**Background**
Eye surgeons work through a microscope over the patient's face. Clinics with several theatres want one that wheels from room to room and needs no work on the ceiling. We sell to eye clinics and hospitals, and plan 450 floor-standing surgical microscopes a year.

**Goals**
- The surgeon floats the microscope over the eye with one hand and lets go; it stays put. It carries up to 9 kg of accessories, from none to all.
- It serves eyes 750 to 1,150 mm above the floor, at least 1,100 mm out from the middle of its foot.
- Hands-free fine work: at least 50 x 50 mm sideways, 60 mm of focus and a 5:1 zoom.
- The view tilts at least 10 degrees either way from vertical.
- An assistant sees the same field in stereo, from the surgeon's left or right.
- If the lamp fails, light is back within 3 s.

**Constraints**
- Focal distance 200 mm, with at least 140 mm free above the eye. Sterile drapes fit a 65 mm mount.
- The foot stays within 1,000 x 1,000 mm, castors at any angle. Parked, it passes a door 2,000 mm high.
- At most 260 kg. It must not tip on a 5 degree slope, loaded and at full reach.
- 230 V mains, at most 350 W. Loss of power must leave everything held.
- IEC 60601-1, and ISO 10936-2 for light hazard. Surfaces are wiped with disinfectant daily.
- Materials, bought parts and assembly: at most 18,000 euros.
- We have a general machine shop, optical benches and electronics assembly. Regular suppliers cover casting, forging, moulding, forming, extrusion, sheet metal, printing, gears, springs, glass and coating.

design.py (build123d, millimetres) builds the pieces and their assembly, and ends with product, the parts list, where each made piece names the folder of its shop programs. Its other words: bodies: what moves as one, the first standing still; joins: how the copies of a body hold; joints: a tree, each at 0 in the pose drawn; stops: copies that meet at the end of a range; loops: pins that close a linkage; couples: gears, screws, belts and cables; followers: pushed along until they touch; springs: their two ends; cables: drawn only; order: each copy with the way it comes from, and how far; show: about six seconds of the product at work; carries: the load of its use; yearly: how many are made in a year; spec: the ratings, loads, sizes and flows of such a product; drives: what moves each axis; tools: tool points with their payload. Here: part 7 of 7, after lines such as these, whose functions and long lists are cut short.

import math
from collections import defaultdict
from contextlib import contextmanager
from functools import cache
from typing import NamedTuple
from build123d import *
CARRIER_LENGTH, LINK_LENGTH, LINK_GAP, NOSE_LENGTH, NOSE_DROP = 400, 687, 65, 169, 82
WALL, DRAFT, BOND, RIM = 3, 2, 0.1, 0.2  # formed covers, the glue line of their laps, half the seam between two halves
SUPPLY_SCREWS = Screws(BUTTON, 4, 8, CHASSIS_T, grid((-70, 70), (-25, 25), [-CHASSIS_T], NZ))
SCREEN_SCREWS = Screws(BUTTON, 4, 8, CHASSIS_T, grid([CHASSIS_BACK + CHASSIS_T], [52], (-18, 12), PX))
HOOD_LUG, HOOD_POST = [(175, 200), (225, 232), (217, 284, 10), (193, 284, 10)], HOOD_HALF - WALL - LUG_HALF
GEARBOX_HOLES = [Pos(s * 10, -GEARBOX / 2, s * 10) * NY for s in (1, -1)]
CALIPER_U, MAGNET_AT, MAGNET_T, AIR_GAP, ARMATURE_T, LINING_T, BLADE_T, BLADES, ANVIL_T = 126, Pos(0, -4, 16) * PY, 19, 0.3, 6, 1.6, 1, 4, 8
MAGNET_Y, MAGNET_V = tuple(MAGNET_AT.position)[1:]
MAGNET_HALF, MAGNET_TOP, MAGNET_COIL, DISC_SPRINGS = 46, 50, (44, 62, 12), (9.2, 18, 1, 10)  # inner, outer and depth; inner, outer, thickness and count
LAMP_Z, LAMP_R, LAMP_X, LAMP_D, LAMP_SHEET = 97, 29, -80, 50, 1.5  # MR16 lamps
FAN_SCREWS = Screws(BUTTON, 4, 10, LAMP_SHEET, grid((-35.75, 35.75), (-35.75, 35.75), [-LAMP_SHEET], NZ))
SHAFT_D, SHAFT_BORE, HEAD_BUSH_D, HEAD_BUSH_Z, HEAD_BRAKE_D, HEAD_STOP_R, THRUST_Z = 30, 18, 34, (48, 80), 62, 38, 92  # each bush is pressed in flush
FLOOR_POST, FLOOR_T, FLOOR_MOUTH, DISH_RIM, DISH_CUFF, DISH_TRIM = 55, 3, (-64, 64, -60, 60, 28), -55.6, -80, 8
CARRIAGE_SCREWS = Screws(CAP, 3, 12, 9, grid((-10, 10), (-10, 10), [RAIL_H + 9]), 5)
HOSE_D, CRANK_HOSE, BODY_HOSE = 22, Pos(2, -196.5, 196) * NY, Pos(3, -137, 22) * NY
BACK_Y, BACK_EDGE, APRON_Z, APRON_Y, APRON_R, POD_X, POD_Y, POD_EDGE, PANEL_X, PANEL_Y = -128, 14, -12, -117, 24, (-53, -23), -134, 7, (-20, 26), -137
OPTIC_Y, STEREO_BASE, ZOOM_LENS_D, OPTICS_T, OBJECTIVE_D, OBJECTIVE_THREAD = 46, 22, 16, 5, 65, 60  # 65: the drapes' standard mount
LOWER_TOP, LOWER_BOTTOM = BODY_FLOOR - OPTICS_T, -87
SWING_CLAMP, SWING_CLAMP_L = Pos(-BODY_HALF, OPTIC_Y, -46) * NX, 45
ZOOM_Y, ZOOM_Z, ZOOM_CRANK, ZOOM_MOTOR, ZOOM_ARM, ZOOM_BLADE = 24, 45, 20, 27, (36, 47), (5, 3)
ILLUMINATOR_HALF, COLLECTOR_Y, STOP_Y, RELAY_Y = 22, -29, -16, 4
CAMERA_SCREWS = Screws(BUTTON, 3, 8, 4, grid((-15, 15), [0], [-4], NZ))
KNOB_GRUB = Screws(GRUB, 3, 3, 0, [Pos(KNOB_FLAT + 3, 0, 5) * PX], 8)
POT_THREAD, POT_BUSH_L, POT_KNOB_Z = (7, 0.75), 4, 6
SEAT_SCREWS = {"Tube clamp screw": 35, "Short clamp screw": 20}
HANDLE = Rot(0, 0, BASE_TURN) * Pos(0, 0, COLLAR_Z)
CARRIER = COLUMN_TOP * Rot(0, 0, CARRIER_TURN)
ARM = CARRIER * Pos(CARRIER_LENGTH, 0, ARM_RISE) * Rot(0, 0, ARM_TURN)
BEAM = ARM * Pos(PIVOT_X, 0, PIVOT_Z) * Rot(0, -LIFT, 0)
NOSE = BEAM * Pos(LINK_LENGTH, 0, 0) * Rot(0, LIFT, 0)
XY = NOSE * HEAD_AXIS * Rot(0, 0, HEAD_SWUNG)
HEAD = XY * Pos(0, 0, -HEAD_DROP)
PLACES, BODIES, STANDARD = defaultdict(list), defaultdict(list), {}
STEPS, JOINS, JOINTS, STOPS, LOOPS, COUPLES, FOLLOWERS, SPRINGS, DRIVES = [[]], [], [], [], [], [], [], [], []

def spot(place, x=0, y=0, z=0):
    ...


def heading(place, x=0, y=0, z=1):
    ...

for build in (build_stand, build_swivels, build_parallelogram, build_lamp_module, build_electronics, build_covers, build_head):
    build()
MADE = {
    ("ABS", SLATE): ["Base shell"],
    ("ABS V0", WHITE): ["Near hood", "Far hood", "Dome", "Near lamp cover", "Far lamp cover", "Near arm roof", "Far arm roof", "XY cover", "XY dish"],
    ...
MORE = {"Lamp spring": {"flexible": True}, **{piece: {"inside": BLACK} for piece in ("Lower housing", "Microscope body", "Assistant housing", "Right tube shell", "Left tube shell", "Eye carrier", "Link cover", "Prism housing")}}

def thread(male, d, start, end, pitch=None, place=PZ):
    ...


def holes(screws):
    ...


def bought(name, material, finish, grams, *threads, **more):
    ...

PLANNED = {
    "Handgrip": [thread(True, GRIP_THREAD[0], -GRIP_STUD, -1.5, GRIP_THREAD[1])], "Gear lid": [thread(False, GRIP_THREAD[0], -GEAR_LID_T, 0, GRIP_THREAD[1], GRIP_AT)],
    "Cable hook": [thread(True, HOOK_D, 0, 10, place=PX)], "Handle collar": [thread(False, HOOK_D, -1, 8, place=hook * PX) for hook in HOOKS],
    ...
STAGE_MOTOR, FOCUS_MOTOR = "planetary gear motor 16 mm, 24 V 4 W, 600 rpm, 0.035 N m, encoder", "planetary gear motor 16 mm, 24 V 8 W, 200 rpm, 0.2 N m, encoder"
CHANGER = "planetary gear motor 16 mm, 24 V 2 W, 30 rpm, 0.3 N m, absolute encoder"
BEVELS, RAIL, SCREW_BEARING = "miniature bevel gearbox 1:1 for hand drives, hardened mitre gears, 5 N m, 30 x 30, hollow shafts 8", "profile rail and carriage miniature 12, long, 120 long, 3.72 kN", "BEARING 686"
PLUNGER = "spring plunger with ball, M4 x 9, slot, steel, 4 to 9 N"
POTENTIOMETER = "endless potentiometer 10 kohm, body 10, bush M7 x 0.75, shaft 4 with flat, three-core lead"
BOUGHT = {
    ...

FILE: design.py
    "Bevel gearbox case": bought(BEVELS, "aluminium", "aluminium", 60, *[thread(False, 4, 0, -7, place=hole) for hole in GEARBOX_HOLES]), 
    "Bevel gearbox input": bought(BEVELS, "steel", "steel", 10), "Bevel gearbox output": bought(BEVELS, "steel", "steel", 10),
    "Pivot bush": bought("wrapped bush 10 x 12 x 6, PTFE-lined", "bronze", "bronze", 2), "Trunnion bush": bought("wrapped bush 20 x 23 x 10", "bronze", "bronze", 8), "Lid bush": bought("wrapped bush 12 x 14 x 6", "bronze", "bronze", 2),
    "Head bush": bought("wrapped bush 30 x 34 x 12", "bronze", "bronze", 20), "Thrust needle bearing": bought("thrust needle bearing AXK3047 with two washers", "steel", "steel", 28),
    "Thrust ball bearing": bought("thrust ball bearing 51100, 10 x 24 x 9, 14 kN static", "steel", "steel", 20),
    "Large pivot bush": bought("wrapped bush 16 x 18 x 6, PTFE-lined", "bronze", "bronze", 2.6), "Guide bush": bought("wrapped bush 16 x 18 x 15, PTFE-lined", "bronze", "bronze", 6.5),
    "Thrust washer": bought("thrust washer 10 x 20 x 1.5, PTFE-faced, graded", "bronze", "bronze", 2.8), "Large thrust washer": bought("thrust washer 16 x 30 x 1.5, PTFE-faced, graded", "bronze", "bronze", 6),
    "Circlip 10": bought("shaft circlip DIN 471 10 x 1", "spring steel", "blackened steel", 0.4, flexible=True), "End washer": bought("countersunk shaft end washer 22 x 3 for M4", "stainless steel", "stainless steel", 8),
    "Wave washer": bought("wave spring washer 20 x 25, free height 1.5", "spring steel", "steel", 0.5, flexible=True),
    "Hinge spring": bought("wave spring washer 22 x 28, free height 1.6, 150 N at 0.6", "spring steel", "steel", 0.9, flexible=True),
    "Hinge washer": bought("friction washer 22 x 28 x 0.5", "PA6", "black plastic", 0.15), "Friction ring": bought("O-ring 31 x 1.5, greased", "rubber", "black rubber", 0.2, flexible=True),
    "Ball plunger": bought(PLUNGER, "steel", "blackened steel", 0.7, thread(True, 4, 0, -9)), "Plunger ball": bought(PLUNGER, "bearing steel", "ground steel", 0.06),
    "Hose collar": bought("push-in hose collar 16, for hose 22", "rubber", "#77787c plastic", 3),
    "Parallel key": bought("parallel key DIN 6885 A 4 x 4 x 18", "steel", "steel", 2), "Head key": bought("parallel key DIN 6885 A 8 x 7 x 18", "steel", "steel", 7), "Thin nut M6": {"bought": "ISO4035 M6"},
    "Stage motor": bought(STAGE_MOTOR, "steel", "steel", 48), "Stage motor shaft": bought(STAGE_MOTOR, "steel", "steel", 1),
    "Focus motor": bought(FOCUS_MOTOR, "steel", "steel", 52), "Focus motor shaft": bought(FOCUS_MOTOR, "steel", "steel", 1),
    "Changer motor": bought(CHANGER, "steel", "steel", 55), "Changer motor shaft": bought(CHANGER, "steel", "steel", 1),
    "Zoom motor": bought(CHANGER, "steel", "steel", 55), "Zoom motor shaft": bought(CHANGER, "steel", "steel", 1),
    "Screw bearing outer ring": {"bought": SCREW_BEARING}, "Screw bearing inner ring": {"bought": SCREW_BEARING},
    "Profile rail": bought(RAIL, "bearing steel", "ground steel", 70), "Rail carriage": bought(RAIL, "bearing steel", "ground steel", 34, *holes(CARRIAGE_SCREWS)),
    "Limit sensor": bought("flat inductive limit sensor 16 x 8, 5 V, 2.5 mm on steel", "PBT", "black plastic", 2),
    "Board standoff": bought("male-female hexagon standoff M3 x 5 + 5", "brass", "brass", 1, thread(True, 3, 0, -5), thread(False, 3, 5, 1)),
    "Skirt standoff": bought("male-female hexagon standoff M4 x 15 + 5", "brass", "brass", 5, thread(True, 4, 0, -5), thread(False, 4, 15, 6)),
    "Dome standoff": bought("male-female hexagon standoff M4 x 30 + 5", "brass", "brass", 10, thread(True, 4, 0, -5), thread(False, 4, 30, 21)),
    "Floor standoff": bought("male-female hexagon standoff M4 x 55 + 5", "aluminium", "aluminium", 7, thread(True, 4, 0, -5), thread(False, 4, FLOOR_POST, FLOOR_POST - 9)),
    "Long hood standoff": bought("male-female hexagon standoff M4 x 109 + 9", "steel", "zinc steel", 46, thread(True, 4, 0, -9), thread(False, 4, 109, 100)),
    "Front hood standoff": bought("male-female hexagon standoff M4 x 93 + 5", "steel", "zinc steel", 39, thread(True, 4, 0, -5), thread(False, 4, HOOD_POST, HOOD_POST - 9)),
    "Skirt spacer": bought("shouldered spacer sleeve 6.2 x 12 x 7.5, spigot 8.9 x 3", "steel", "zinc steel", 5.6),
    "Short hood standoff": bought("hexagon standoff M4 x 90", "steel", "zinc steel", 32, thread(False, 4, 0, 12), thread(False, 4, 90, 78)),
    "Power supply": bought("enclosed medical power supply 24 V 200 W, 8.3 A, 215 x 115 x 30, terminal cover", "aluminium", "aluminium", 660, *holes(SUPPLY_SCREWS)),
    "Lamp supply": bought("enclosed medical power supply 12 V 150 W, 12.5 A, 159 x 97 x 30, terminal cover, remote dimming", "aluminium", "aluminium", 480, *holes(SUPPLY_SCREWS)),
    "Mains inlet": bought("IEC appliance inlet with switch and 6.3 A fuses, C14, 10 A, snap-in, 3 mm", "PA6", "black plastic", 35),
    "Earth lug": bought("ring terminal M4 for the earth wire", "copper", "zinc steel", 2), "Earth nut": {"bought": "ISO4032 M4"},
    "Earth lock washer": bought("serrated lock washer DIN 6798 A 4.3", "spring steel", "zinc steel", 0.15),
    "Large grommet": bought("push-in cable grommet 24", "rubber", "black rubber", 1), "Small grommet": bought("push-in cable grommet 18", "rubber", "black rubber", 0.7),
    "Earth pin": bought("equipotential pin DIN 42801, M6", "brass", "chrome", 18, thread(True, 6, 0, -10)),
    "Video socket": bought("BNC bulkhead socket 75 ohm, 23 proud, M10 x 0.75", "brass", "chrome", 20, thread(True, 10, 0, -8, 0.75)),
    "Socket": bought("round panel socket M10 x 0.75", "brass", "chrome", 9, thread(True, 10, 0, -8, 0.75)), "Socket nut": bought("panel nut M10 x 0.75", "brass", "chrome", 1.1, thread(False, 10, 0, 2, 0.75)),
    "Touch panel": bought("5 inch touch display module, 24 V 4 W, RS-485, 2.4 GHz receiver", "ABS", "black plastic", 280, *holes(SCREEN_SCREWS)),
    "Halogen lamp": bought("halogen reflector lamp MR16, 12 V 100 W, GZ6.35", "glass", "chrome", 28), "Lamp holder": bought("ceramic push-on lamp holder GZ6.35, sprung contacts, 10 A, with leads", "ceramic", "#e4e3e4 plastic", 6),
    "Lamp fan": bought("fan 80 x 25, 24 V 2 W", "PBT", "black plastic", 85, *holes(FAN_SCREWS)), "Thermal cut-out": bought("bimetal thermostat 90 C 16 A, resettable", "bakelite", "black plastic", 6),
    "Lamp relay": bought("changeover relay 16 A, coil 24 V 20 mA, flange mount", "PBT", "black plastic", 14), "Nut M3": {"bought": "ISO4032 M3"},
    "Lamp current sensor": bought("Hall current sensor 15 A, 5 V, aperture 6, flange mount", "PBT", "black plastic", 4),
    "Door insert": bought("flanged press-in insert M4 for plastics", "brass", "brass", 0.8, thread(False, 4, 0, -WALL - 1.5)), "Door screw": bought("knurled thumb screw M4 x 8", "PA6", "#e4e3e4 plastic", 2, thread(True, 4, 0, -8)),
    "Guide ferrule": bought("end bush of the fibre light guide, 8 x 34", "stainless steel", "stainless steel", 6),
    "Slit LED": bought("white power LED 3535 on a round metal-core board 8, 3 V 1 W", "aluminium", "white plastic", 0.3), "LED driver": bought("potted constant-current LED driver 24 V, 350 mA, 1 W, analogue dimming, with leads", "PBT", "black plastic", 4.5),
    "Slit lens": bought("achromat 9, f 18", "glass", "clear", 0.5), "Slit condenser": bought("aspheric lens 6, f 6", "glass", "clear", 0.15), "Port window": bought("coated window 12.5 x 2", "glass", "clear", 0.6),
    "Release button": bought("panel push button 12 mm, 24 V", "PA6", "#e8622c plastic", 5, thread(True, 12, 0, -10, 0.75)), "Reset button": bought("panel push button 7 mm, 24 V", "PA6", "#77787c plastic", 2, thread(True, 7, 0, -8, 0.75)),
    "Lamp plug": bought("angled push-pull plug 6, four poles", "PA6", "black plastic", 5), "Release nut": bought("panel nut M12 x 0.75", "brass", "chrome", 1.3, thread(False, 12, 0, 2, 0.75)),
    "Button nut": bought("panel nut M7 x 0.75", "brass", "chrome", 0.8, thread(False, 7, 0, 2, 0.75)),
    "Camera": bought("three-chip camera head, 24 V 3 W", "aluminium", "black paint", 60, *holes(CAMERA_SCREWS)),
    "Objective lens": bought("achromat 55, f 200", "glass", "clear", 95), "Tube lens": bought("achromat 15, f 170", "glass", "clear", 2), "Collector lens": bought("aspheric lens 16, f 12", "glass", "clear", 3),
    "Relay lens": bought("aspheric lens 25, f 25", "glass", "clear", 12), "Eye lens": bought("cemented eyepiece lens 25, 12.5 x", "glass", "clear", 20), "Ultraviolet filter": bought("quartz mirror for ultraviolet and heat, 8 x 2", "glass", "clear", 0.25),
    "Outer zoom lens": bought("achromat 16, f 90", "glass", "clear", 2), "Middle zoom lens": bought("achromat 16, f 29.4", "glass", "clear", 2), "Moving zoom lens": bought("negative achromat 16, f -24.4", "glass", "clear", 2),
    "Corner prism": bought("beam-folding prism cube 16", "glass", "clear", 10), "Splitter cube": bought("beam splitter cube 16, 80 : 20", "glass", "clear", 10),
    "Assistant prism": bought("rhomboid prism 16, offset 54", "glass", "clear", 35), "Offset prism": bought("rhomboid prism 16, offset 38", "glass", "clear", 24),
    "Beam splitter": bought("plate beam splitter 52 x 30 x 1, back antireflection coated", "glass", "clear", 4), "Light trap": bought("polished black absorbing glass 20 x 20 x 2, antireflection coated", "glass", "black plastic", 2), "Video lens": bought("achromat 16, f 90", "glass", "clear", 2),
    "Drum lens": bought("achromat 14, f 56", "glass", "clear", 1), "Negative drum lens": bought("negative achromat 14, f -35", "glass", "clear", 1),
    "Blue barrier filter": bought("blue barrier filter glass 8 x 1", "glass", "clear", 0.12), "Retina shield": bought("quartz disc 8 x 1 with a chrome spot 1.2", "glass", "clear", 0.12),
    "Roof prism": bought("Amici roof prism 90 degrees, aperture 15", "glass", "clear", 9), "Porro prism": bought("Porro prism 16, offset 32", "glass", "clear", 21),
    "Tube prism": bought("right-angle prism 16", "glass", "clear", 5), "Rhomboid prism": bought("rhomboid prism 18, offset 32", "glass", "clear", 26),
    "Camera grommet": bought("push-in cable grommet 10", "rubber", "black rubber", 0.4), "Long grommet": bought("push-in cable grommet 18 x 10", "rubber", "black rubber", 1.2),
    "Neck grommet": bought("push-in cable grommet 30 x 6.5", "rubber", "black rubber", 1.6), "Stage grommet": bought("push-in cable grommet 46 x 6.5", "rubber", "black rubber", 2.5),
    "Zoom spacer": bought("spacer sleeve 4.2 x 8 x 35", "aluminium", "aluminium", 3.4), "Clinch standoff": {"bought": "STANDOFF M3x8"},
    "Eyecup": bought("rubber eyecup 30", "rubber", "black rubber", 4),
    "Small knob": bought("knurled knob 22, bore 4, tapped M3 across", "PA6", "black plastic", 9, thread(False, 3, -2.5, 4, place=KNOB_GRUB.places[0])), "Filter knob": bought("knurled knob 9, stud M4 x 35", "steel", "black plastic", 6, thread(True, 4, 0, -35)),
    "Potentiometer": bought(POTENTIOMETER, "PBT", "black plastic", 1.5, thread(True, POT_THREAD[0], 0, POT_BUSH_L, POT_THREAD[1])), "Potentiometer shaft": bought(POTENTIOMETER, "steel", "steel", 2),
    "Slit O-ring": bought("O-ring 5 x 1.5", "rubber NBR", "black rubber", 0.05),
    "Pentaprism": bought("roof pentaprism 16", "glass", "clear", 16), "Assistant relay lens": bought("achromat 14, f 56", "glass", "clear", 1),
    "Port knob": bought("knurled knob 22, press-in steel pin 4 x 6", "PA6", "black plastic", 9),
    "Lever knob": bought("knurled knob 10, bore 4, tapped M3 across", "aluminium", "black plastic", 2.5, thread(False, 3, -2.5, 0.3, place=KNOB_GRUB.places[0])),
    **{piece: bought(f"thumb screw M4 x {length}, cone point 120 degrees", "stainless steel", "stainless steel", 7, thread(True, 4, length, 1)) for piece, length in SEAT_SCREWS.items()},
    "Swing clamp screw": bought("thumb screw M4 x 45 with brass pad, knurled head 12", "stainless steel", "stainless steel", 12, thread(True, 4, 0, -SWING_CLAMP_L)),
    "Drag knob": bought("lobe knob 40, stud M8 x 35", "PA6", "black plastic", 42, thread(True, 8, 0, -35)), "Clamp knob": bought("lobe knob 40, insert M8", "PA6", "black plastic", 32, thread(False, 8, 0, 16)),
}


def cable(d, finish, *runs):
    """Each run is a body, its frame, and points (x, y, z, and the way that the cable heads there)."""
    return {"d": d, "finish": finish, "through": [[body, spot(place, *p[:3]), heading(place, *p[3:])] for body, place, *points in runs for p in points]}


def coil(x, turns, lean):
    """Spare lead that hangs in loops on a hook."""
    return [point for k in range(turns) for point in ((x + lean * 5 * k, 0, 20, 0, -1, 0), (x + lean * (7 * k - 12), -62 - 5 * k, -90, 0, 0, -1), (x + lean * 9 * k, 0, -195 - 9 * k, lean * 0.4, 1, 0), (x + lean * (22 + 8 * k), 52, -90, 0, 0, 1))]


def up_the_carrier(x, y):
    """From the main board's plug for the lamp module into the second spindle."""
    return "carrier", CARRIER, (-177, 4, 84, 0, 1, 0), (-120, 55, 98 - y, 1, 0.4, 0), (0, 68, 100 - y, 1, 0, 0.1), (200, 60, 148 - y, 1, 0, 0.2), (360, y, 158, 1, -0.3, 0), (CARRIER_LENGTH + x, y, 184, 0, 0, 1)


def along_arm(y):
    """From the pivot block over the link, through the hose and down the head shaft."""
    return [("arm", ARM, (48, y, 139, 1, 0, 0)), ("beam", BEAM, (130, y, 98, 1, 0, 0), (400, y, 96, 1, 0, 0), (630, y, 97, 1, 0, 0)),
            ("nose", NOSE, (24, y, 117, 1, 0, 0.6), (115, y, 162, 1, 0, 0.1), (NOSE_LENGTH, y, 100, 0, 0, -1), (NOSE_LENGTH, y, 27, 0, 0, -1), (NOSE_LENGTH, y, -66, 0, 0, -1))]


RUBBER, HOSE, EARTH = "black rubber", "#8d8b8b plastic", "#6fae4a plastic"
# Rails: mains 230 V 1.6 A from the fused inlet and its switch to both supplies; its earth goes to the chassis' own stud.
#   24 V 8.3 A, power supply to main board. Its four low-side switches feed the brakes of A1 and A2 (1.2 A each, own leads), of the
#   lift (1 A) and the head (0.5 A), a fifth the fan (0.1 A). The release buttons on nose and handgrip, in parallel, are its input; without power all brakes close.
#   24 V and the serial bus go on through the harness to the two motor boards. Each has two bridges of 3.6 A for gearmotors of 0.8 A peak at most,
#   and inputs for their encoders and limit sensors: X and Y on one; focus and zoom on the other, which also feeds the camera and the slit lamp's socket.
#   It reads the potentiometers for lamp and camera (5 V, 0.5 mA each) too. The slit's potentiometer dims the LED driver, which makes 350 mA of that socket's 24 V.
#   The lamp changer hangs on the main board's bridge, which drives it against a stop and holds it there with a small current. The relay's coil (20 mA)
#   has a sixth low-side switch. When the lamp current sensor reads nothing with the light on, the board swings the spare in and throws the relay.
#   12 V 12.5 A, lamp supply through the thermal cut-out, the current sensor and that relay to the lamp in use (8.3 A).
#   There is no stop button: the mains switch cuts all drives.
CABLES = [
    cable(6, RUBBER, ("carrier", CARRIER, (-150, 42, -132, 0, 0, 1), (-105, 30, -40, 0.5, -0.3, 1), (-88, -10, -20, 0, -1, 0), (-88, -33, -50, 0, 0, -1), (-114, -31, -95, -1, 0, 0))),
    cable(5, RUBBER, ("carrier", CARRIER, (-118, -27, -40, 0, -1, 0), (-126, -58, -5, -0.3, 0, 1), (-141, -27, 30, 0, 1, 0))),
    cable(3, EARTH, ("carrier", CARRIER, (-162, 42, -132, 0, 0, 1), (-166, 22, -120, 0, -1, -0.3), (-172, 16, -146, -0.4, 0, -1), (-187, 16, -154, -1, 0, 0))),
    cable(3, RUBBER, ("carrier", CARRIER, (-262, 4, 74, 0, 1, 0), (-200, 44, 120, 1, 0, 0.6), (-114, 10, 163, 0, -1, 0), (-114, -18, 163, 0, -1, 0), (-128, -50, 125, -0.2, 0, -1), (-141, -27, 75, 0, 1, 0))),
    cable(5, RUBBER, ("carrier", CARRIER, (-114, -30, -62, 1, 0, 0), (-94, -30, -40, 0, 0, 1), (-93, -10, -16, 0, 1, 0), (-120, 22, 25, -1, 0, 0.6), (-171, 4, 50, 0, -1, 0))),
    cable(4, RUBBER, ("carrier", CARRIER, (-260, 4, 58, 0, 1, 0), (-305, 28, 55, -1, 0, 0), (-360, 28, 54, -1, 0, 0))),
    cable(4, RUBBER, ("carrier", CARRIER, (-234, 4, 103, 0, 1, 0), (-160, 26, 130, 1, 0, 0.4), (-62, 22, 160, 1, 0, 0))),
    cable(4, RUBBER, ("carrier", CARRIER, (-250, 4, 103, 0, 1, 0), (-170, 38, 148, 1, 0, 0.4), (40, 56, 198, 1, 0.1, 0), (300, 58, 200, 1, 0, 0), (351, 44, 212, 1, -0.7, 0))),
    cable(7, RUBBER, ("carrier", CARRIER, (-177, 4, 66, 0, 1, 0), (-120, 55, 80, 1, 0.4, 0), (0, 68, 90, 1, 0, 0.1), (200, 60, 140, 1, 0, 0.2), (360, 8, 153, 1, -0.3, 0), (400, 0, 184, 0, 0, 1)),
          ("arm", ARM, (0, 0, -20, 0, 0, 1), (0, 4, 95, 0, 0, 1)), *along_arm(4), ("xy unit", XY, (-8, -24, -13, -0.6, -1, 0), (-30, -36, -6, -1, 0, 0.8))),
    cable(6, "#3a3d44 plastic", ("arm", ARM, (-50, 0, LAMP_Z + LAMP_R, 1, 0, 0), (-16, 0, LAMP_Z + LAMP_R, 1, 0, 0)), *along_arm(-4),  # the light guide
          ("x stage", XY, (-7, 0, -21, 0, 0, -1)), ("hanger", XY, (-3, 0, -50, 0, 0, -1), (-3, 0, -98, 0, -0.1, -1)),
          ("hanger", HEAD, (-3, -50, 280, 0, -1, -0.2), (-3, -140, 212, 0, -1, -0.8), (0, -192, 196, 0, -1, 0), (0, -226, 140, 0, 0, -1)),
          ("scope", HEAD, (3, -200, 42, 0, 0.6, -1), (3, PANEL_Y, 22, 0, 1, -0.2), (2, -110, -10, 0, 0.2, -1), (0, -98, -43, 0, 0.4, -1), (0, -66, -63.5, 0, 1, 0), (0, COLLECTOR_Y - 1, -63.5, 0, 1, 0))),
    cable(4, RUBBER, ("xy unit", XY, (-30, -15.5, -5, 1, 0.4, -1)), ("x stage", XY, (-15, -8, -24, 0.5, 0.3, -1)), ("hanger", XY, (3, -3, -52, 0, 0, -1), (3, 0, -98, 0, -0.1, -1)),
          ("hanger", HEAD, (4, -50, 280, 0, -1, -0.2), (4, -140, 212, 0, -1, -0.8), (5, -192, 196, 0, -1, 0), (5, -226, 140, 0, 0, -1)),
          ("scope", HEAD, (8, -200, 42, 0, 0.6, -1), (8, PANEL_Y, 22, 0, 1, 0), (18, -112, 55, 0.3, 0, 1), (30, -80, 105, 0, 1, 0), (30, -50, 105, 0, 1, 0), (0, -42, 66, -1, 0, -1), (-30, -31, 26, 0, 1, -0.8))),
    cable(2.5, RUBBER, ("carrier", CARRIER, (-215, 48, -152, 0, 0, 1), (-190, 60, 20, 0.4, 0, 1), *up_the_carrier(7, 5)[3:]), ("arm", ARM, (-3, 9, 24, 0, 0, 1), (-3, -9, 95, 0, 0, 1)), *along_arm(-7.5),  # the video line
          ("x stage", XY, (-7, 6, -21, 0, 0, -1)), ("hanger", XY, (1, 5, -50, 0, 0, -1), (1, 5, -98, 0, -0.1, -1)),
          ("hanger", HEAD, (1, -50, 276, 0, -1, -0.2), (1, -140, 207, 0, -1, -0.8), (3, -192, 192, 0, -1, 0), (3, -222, 140, 0, 0, -1)),
          ("scope", HEAD, (6, -197, 45, 0, 0.6, -1), (5, PANEL_Y, 26, 0, 1, 0), (16, -116, 58, 0.3, 0, 1), (27, -80, 109, 0, 1, 0), (27, -50, 109, 0, 1, 0), (23, -39, 124, 0, 0, 1), (16, -36, 139, -1, 0, 0))),
    cable(2.5, RUBBER, ("carrier", CARRIER, (-215, 48, -152, 0, 0, 1), (-232, 48, -134, -1, 0, 0), (-250, 48, -152, 0, 0, -1))),
    cable(HOSE_D, HOSE, ("beam", BEAM, (630, 0, 97, 1, 0, 0)), ("nose", NOSE, (24, 0, 117, 1, 0, 0.6), (115, 0, 162, 1, 0, 0.1), (NOSE_LENGTH, 0, 100, 0, 0, -1), (NOSE_LENGTH, 0, 27, 0, 0, -1))),
    cable(HOSE_D, HOSE, ("hanger", HEAD, (2, -195, 196, 0, -1, 0), (2, -226, 140, 0, 0, -1)), ("scope", HEAD, (5, -200, 42, 0, 0.6, -1), (3, PANEL_Y, 22, 0, 1, 0))),
    cable(5, RUBBER, ("carrier", CARRIER, (-141, -27, 90, 0, -1, 0), (-120, -46, 135, 0.3, 0, 1), (-110, -10, 165, 0, 1, 0), (-50, 45, 196, 1, 0.3, 0.1), (200, 62, 180, 1, 0, -0.1), (360, 14, 158, 1, -0.3, 0), (397, 7, 184, 0, 0, 1), (397, 7, 380, 0, 0, 1)),
          ("arm", ARM, (-4, -6, 26, 0, -0.2, 1), (-16, -33, 36, -1, -0.5, -0.5), (-50, -33, 20, -1, 0, 0), (-130, -33, 20, -1, 0, 0), (-176, -30, 100, 0, 0, 1), (-150, -10, 166, 1, 0.3, 0), (-111, -3, 166, 1, 0, 0))),
    cable(4, RUBBER, ("arm", ARM, (-111, 3, 166, -1, 0.6, 0), (-127, 18, 167, -1, 0, 0), (-150, 18, 167, -1, 0, 0), (-176, 28, 100, 0, 0, -1), (-146, 30, 28, 0.4, 0, -1), (-140, 14.5, 10, 0, -1, 0))),
    cable(3, RUBBER, ("arm", ARM, (-50, -35, 24, -1, 0, 0), (-115, -27, 10, -1, 0, 0), (-140, -14.5, 13, 0, 1, 0))),
    cable(2.5, RUBBER, ("arm", ARM, (-50, -35, 24, -1, 0, 0), (-140, -39, 26, -1, 0, 0.4), (-182, -22, 100, 0, 0.3, 1), (-152, 4, 168, 1, 0.4, 0), (-136, 12, 168, 1, 0, 0))),
    cable(4, RUBBER, ("arm", ARM, (-140, -5, 19, 0, 0, 1), (-154, 0, 48, 0, 0, 1)), ("lamps", ARM, (-133.9, 0, LAMP_Z - LAMP_R, 1, 0, 0))),
    cable(4, RUBBER, ("arm", ARM, (-140, 6, 19, 0, 0, 1), (-162, 8, 80, 0, 0, 1)), ("lamps", ARM, (-133.9, 0, LAMP_Z + LAMP_R, 1, 0, 0))),
    cable(3, RUBBER, up_the_carrier(-7, -4), ("arm", ARM, (4, -6, 30, 0, -0.2, 1), (-14, -36, 43, -1, -0.4, -0.4), (-50, -35, 24, -1, 0, 0), (-155, -32, 12, -1, 0, 0))),
    cable(3, RUBBER, up_the_carrier(-3, -8), ("arm", ARM, (-7, 2, 24, 0, 0, 1), (-8, 2, 72, 0, 0, 1), (-26, 0, LAMP_Z, -1, 0, 0))),
    cable(3, RUBBER, up_the_carrier(6, -5), ("arm", ARM, (7, 3, 24, 0, 0, 1), (3, 9, 95, 0, 0, 1), (48, 10, 139, 1, 0, 0)), ("beam", BEAM, (60, 20, 100, 1, 1, -0.3), (74, 34, 75, 0, 0, -1), (74, 33, 42, 0, -0.2, -1), (73, 22, 33, 0, -1, -0.4), (68, 2, 20, 0, -1, -0.5), (CALIPER_U - MAGNET_HALF, -10, MAGNET_V, 1, 0, 0), (CALIPER_U - MAGNET_COIL[1] / 2, -10, MAGNET_V, 1, 0, 0))),
    cable(3, RUBBER, ("beam", BEAM, (628, 7, 97, 1, 1, -0.2)), ("nose", NOSE, (-16, 18, 88, 1, 0, -0.2), (8, 26, 84, 1, 0.8, -0.6), (24, 34, 52, 0.1, 0, -1), (40, 33, 8, 0.4, 0, -1), (49, 40, -20, 0, 1, 0))),

    cable(3, RUBBER, ("nose", NOSE, (40, 33, 8, 0, 0, -1), (38, 29, -35, -0.3, 0, -1), (30, 12, -52, 0, -1, 0), (48, 0, -52, 1, 0, 0), (NOSE_LENGTH - HEAD_BRAKE_D / 2, 0, -52, 1, 0, 0))),
    cable(3, RUBBER, ("xy unit", XY, (23, -15.5, -5, -0.6, 0, -1), (-20, -19, -14, -1, 0, 0), (-72, -10, -7.5, -1, 0.5, 0), (-91, 16.5, -7.5, 0, 1, 0))),
    cable(3, RUBBER, ("xy unit", XY, (23, -36.5, -5, -1, 0, -0.8)), ("x stage", XY, (-12, -17, -21, 0, 0, -1), (-12, -60, -34.5, 0, -1, 0), (10.5, -91, -34.5, 1, 0, 0))),
    cable(3, RUBBER, ("scope", HEAD, (20, -31, 26, -0.3, -0.4, 1), (8, -20, 48, 0, 1, 0.2), (20, ZOOM_Y - 7.5, ZOOM_Z, 0, 1, 0))),
    cable(3, RUBBER, ("scope", HEAD, (26, -31, 5, 0, -1, 1), (30, -41, 40, 0, 0, 1), (26, -36, 90, 0, 0, 1), (28, -52, 107, 0, -1, 0), (24, -68, 114, -1, -0.4, 0.5), (7.5, -68.5, 120, -1, 0, 0))),
    cable(3, RUBBER, ("scope", HEAD, (-30, -31, 5, 0, -1, 1), (-22, -40, 40, 0.2, 0, 1), (12, -42, 92, 0.6, 0, 1), (24, -38, 118, 0, 0, 1), (24, -38, 128, 0, 0, 1), (16, -30, 139, -1, 0.4, 0))),
    cable(3, RUBBER, ("scope", HEAD, (-30, -31, 5, 0, -1, 1), (-16, -44, 40, 0.4, 0, 1), (20, -43, 84, 0.6, 0, 1), (34, -47, 107, 0, -1, 0.2), (34, -64, 108, 0, -1, 0), (24, -96, 114, -1, -0.6, 0), (-22, -110, 96, -0.3, 0, -1), (-38, -126, 54, 0, -1, -0.4))),
    *[cable(2, RUBBER, ("xy unit", XY, (x, 23, 1.7, 0, -1, 0), (x / 2 + 18, 4, -4, 0, -1, -0.5), (23, -15.5, -6, 0, -1, 0.4))) for x in (1, 75)],
    *[cable(2, RUBBER, ("x stage", XY, (17, y, -25.5, -1, 0, -1), (3, y - 8, -29, 0, -1, 0), (0, -16, -21, 0, 0, 1)), ("xy unit", XY, (23, -36.5, -6, 1, 0, 0.6))) for y in (1, 75)],
    *[cable(2, RUBBER, ("scope", HEAD, (1, -59.3, z, 1, 0, 0), (17.2, y, z + 6, 0, 0, 1), (17.2, y, 94, 0, 0, 1), (28, -63, 101, 0.5, 1, 0.2), (29, -48, 101.5, 0, 1, 0), (33, -39, 40, 0, 0, -1), (26, -31, 5, 0, 1, -1))) for y, z in ((-59.3, 49.5), (-62, -33.5))],
    cable(3, RUBBER, ("xy unit", XY, (0, -98.4, -27, 0, 1, 0), (12, -88, -8, 1, 0.3, 0.8), (68, -62, -3, 0, 1, 0), (54, -37, -9, -1, 0.2, 0), (26, -36.5, -6, -1, 0, 0.4))),
    cable(4, "#d8d2bd plastic", ("scope", HEAD, (-38, -152, 33, 0, 0, -1), (-39, -153, 5, 0, 0, -1), (-22, -148, -58, 0.6, 0, -1), (10, -138, -102, 0.4, 0.3, -1), (16, -122, -112, 0, 1, 0), (16, -110, -112, 0, 1, 0))),
    cable(1.5, RUBBER, ("scope", HEAD, (16, -110, -112, 0, 1, 0), (12, -104, -102, -0.4, 0.4, 1), (4, -95, -85, 0, 0, 1), (17.7, -96, -78, 1, 0, 0))),
    cable(1.5, RUBBER, ("scope", HEAD, (17.7, -86, -78, -1, 0, 0), (2, -88, -83, -0.2, 0, -1), (0, -83.5, -93.2, 0, 0.6, -1))),
    cable(3, RUBBER, ("hanger", HEAD, (182, -82, 90, -1, 0, 0), (104, -82, 90, -1, 0, 0), (88, -98, 104, 0, -1, 0.9), (90, -125, 132, -0.1, -1, 1), (66, -160, 186, -1, 0, 0.1), (24, -160, 189.5, -1, 0, 0),
                      (10, -140, 208, 0, 1, 0.8), (9, -50, 278, 0, 1, 0.2)), ("hanger", XY, (2, -5, -98, 0, 0.1, 1), (-1, -6, -52, 0, 0, 1)), ("x stage", XY, (-14, -12, -24, -0.5, -0.3, 1)), ("xy unit", XY, (-8, -24, -13, 0.6, -0.5, 1))),
    cable(2, RUBBER, ("scope", HEAD, (-48.5, 36, 2, 0, -1, 0), (-48.5, -22, 0, 0, -1, 0), (-40, -38, 3, 1, 0, 0), (-30, -31, 5, 0, 1, 0))),
    cable(2, RUBBER, ("scope", HEAD, (-46.5, -70, 96, 1, 0, 0), (-20, -84, 104, 1, -0.3, 0), (18, -84, 104, 1, 0.3, 0), (32, -60, 102, 0, 1, 0), (32, -47, 102, 0, 1, 0), (24, -38, 85, -0.6, 0, -1), (10, -42, 60, -0.6, 0, -1), (-30, -31, 5, 0, 1, -1))),
    cable(2, RUBBER, ("scope", HEAD, (-42.5, -54, -66, 1, 0, 0), (0, -60, -77, 1, -0.2, 0), (22, -79, -78, 0, -1, 0))),
    cable(8, RUBBER, ("carrier", CARRIER, (-150, 42, -148, 0, 0, -1), (-150, 42, -190, 0, 0, -1)), ("stand", HANDLE, (222, 30, 130, 0, -0.3, -1), (180, 10, -20, -0.3, -0.4, -1))),
    cable(5, EARTH, ("carrier", CARRIER, (-285, 58, -185, 0, 0, -1), (-283, 58, -210, 0.1, 0, -1)), ("stand", HANDLE, (228, 16, 130, 0, -0.4, -1), (172, 4, -20, -0.3, -0.4, -1))),
    cable(6, RUBBER, ("carrier", CARRIER, (-250, 48, -183, 0, 0, -1), (-250, 48, -210, 0, 0, -1)), ("stand", HANDLE, (236, 34, 130, 0, -0.4, -1), (184, 14, -20, -0.3, -0.4, -1))),
    cable(6, RUBBER, ("carrier", CARRIER, (-215, 48, -183, 0, 0, -1), (-207, 48, -208, 0.5, 0, -1)), ("stand", HANDLE, (45, -55, 255, -0.7, -0.5, -0.6), (-52, -104, 130, 0, 0, -1), (-5, -70, -100, 0.4, 0, -1), (28, -74, -185, 0.2, 0, -1))),
    cable(28, RUBBER, ("stand", HANDLE, (180, 10, -20, -0.3, -0.4, -1), (28, -74, -185, -0.8, -0.1, -1), (-76, -36, -365, -0.3, 0.3, -1), (-80, 30, -475, 0.3, 0.6, -1), (20, 125, -553, 1, 0, -0.1),
                       (135, 0, -556, 0, -1, 0), (10, -125, -556, -1, 0, 0), (-128, 0, -556, 0, 1, 0), (-10, 152, -556, 1, 0.1, 0), (200, 110, -558, 1, -0.5, -0.1), (400, -30, -700, 1, -0.7, -0.8), (520, -140, -785, 1, -1, 0))),
    cable(7, RUBBER, ("stand", HANDLE, *coil(-70, 4, -1))),
    cable(7, RUBBER, ("stand", HANDLE, *coil(76, 2, 1))),
]

# At work the arm is floated over the eye and braked, head and tubes are aimed by hand, and the motors do the rest
AIMED = {"tilt": -15, "surgeon tube tilt": 42, "assistant tube tilt": 38}
BRAKED = {"lift": -12, **dict.fromkeys(["carrier swivel", "arm swivel", "slider", "head swivel", "x", "y", "focus", "zoom crank", "assistant swing", *AIMED], 0)}

product = {
    "name": "Ophthalmic surgical microscope on a floor stand",
    "yearly": 450,
    "pieces": {**{piece: {"folder": piece.lower().replace(" ", "_"), "material": material, "finish": finish, **({"threads": PLANNED[piece]} if piece in PLANNED else {}), **MORE.get(piece, {})}
                  for (material, finish), pieces in MADE.items() for piece in pieces}, **BOUGHT, **STANDARD},
    "bodies": dict(BODIES),
    "joins": JOINS,
    "joints": JOINTS,
    "stops": STOPS,
    "loops": LOOPS,
    "couples": COUPLES,
    "followers": FOLLOWERS,
    "springs": SPRINGS,
    "drives": DRIVES,
    "tools": [{"on": "Objective cell-1", "at": spot(HEAD, 0, OPTIC_Y, LOWER_BOTTOM - 12), "payload_kg": 9}],
    "carries": [{"on": ["Optics plate-1"], "newtons": 90}],
    "cables": CABLES,
    "order": STEPS[0],
    "show": [
        {"move": {**BRAKED, "carrier swivel": 35, "arm swivel": 50, "lift": 22, "head swivel": -40}, "seconds": 1.2},
        {"move": BRAKED, "seconds": 1.2},
        {"move": {**BRAKED, **AIMED}, "seconds": 1},
        {"light": True, "move": {**BRAKED, **AIMED, "x": 28, "y": -28}, "seconds": 0.8},
        {"move": {**BRAKED, **AIMED, "x": -10, "y": 10, "focus": -38, "zoom crank": -38}, "seconds": 0.8},
        {"move": {**BRAKED, "lift": 0}, "seconds": 1},
    ],
    "spec": {"grams": 230000, "volts": 230, "watts": 350},  # the mass is an estimate: 215 to 250 kg
}
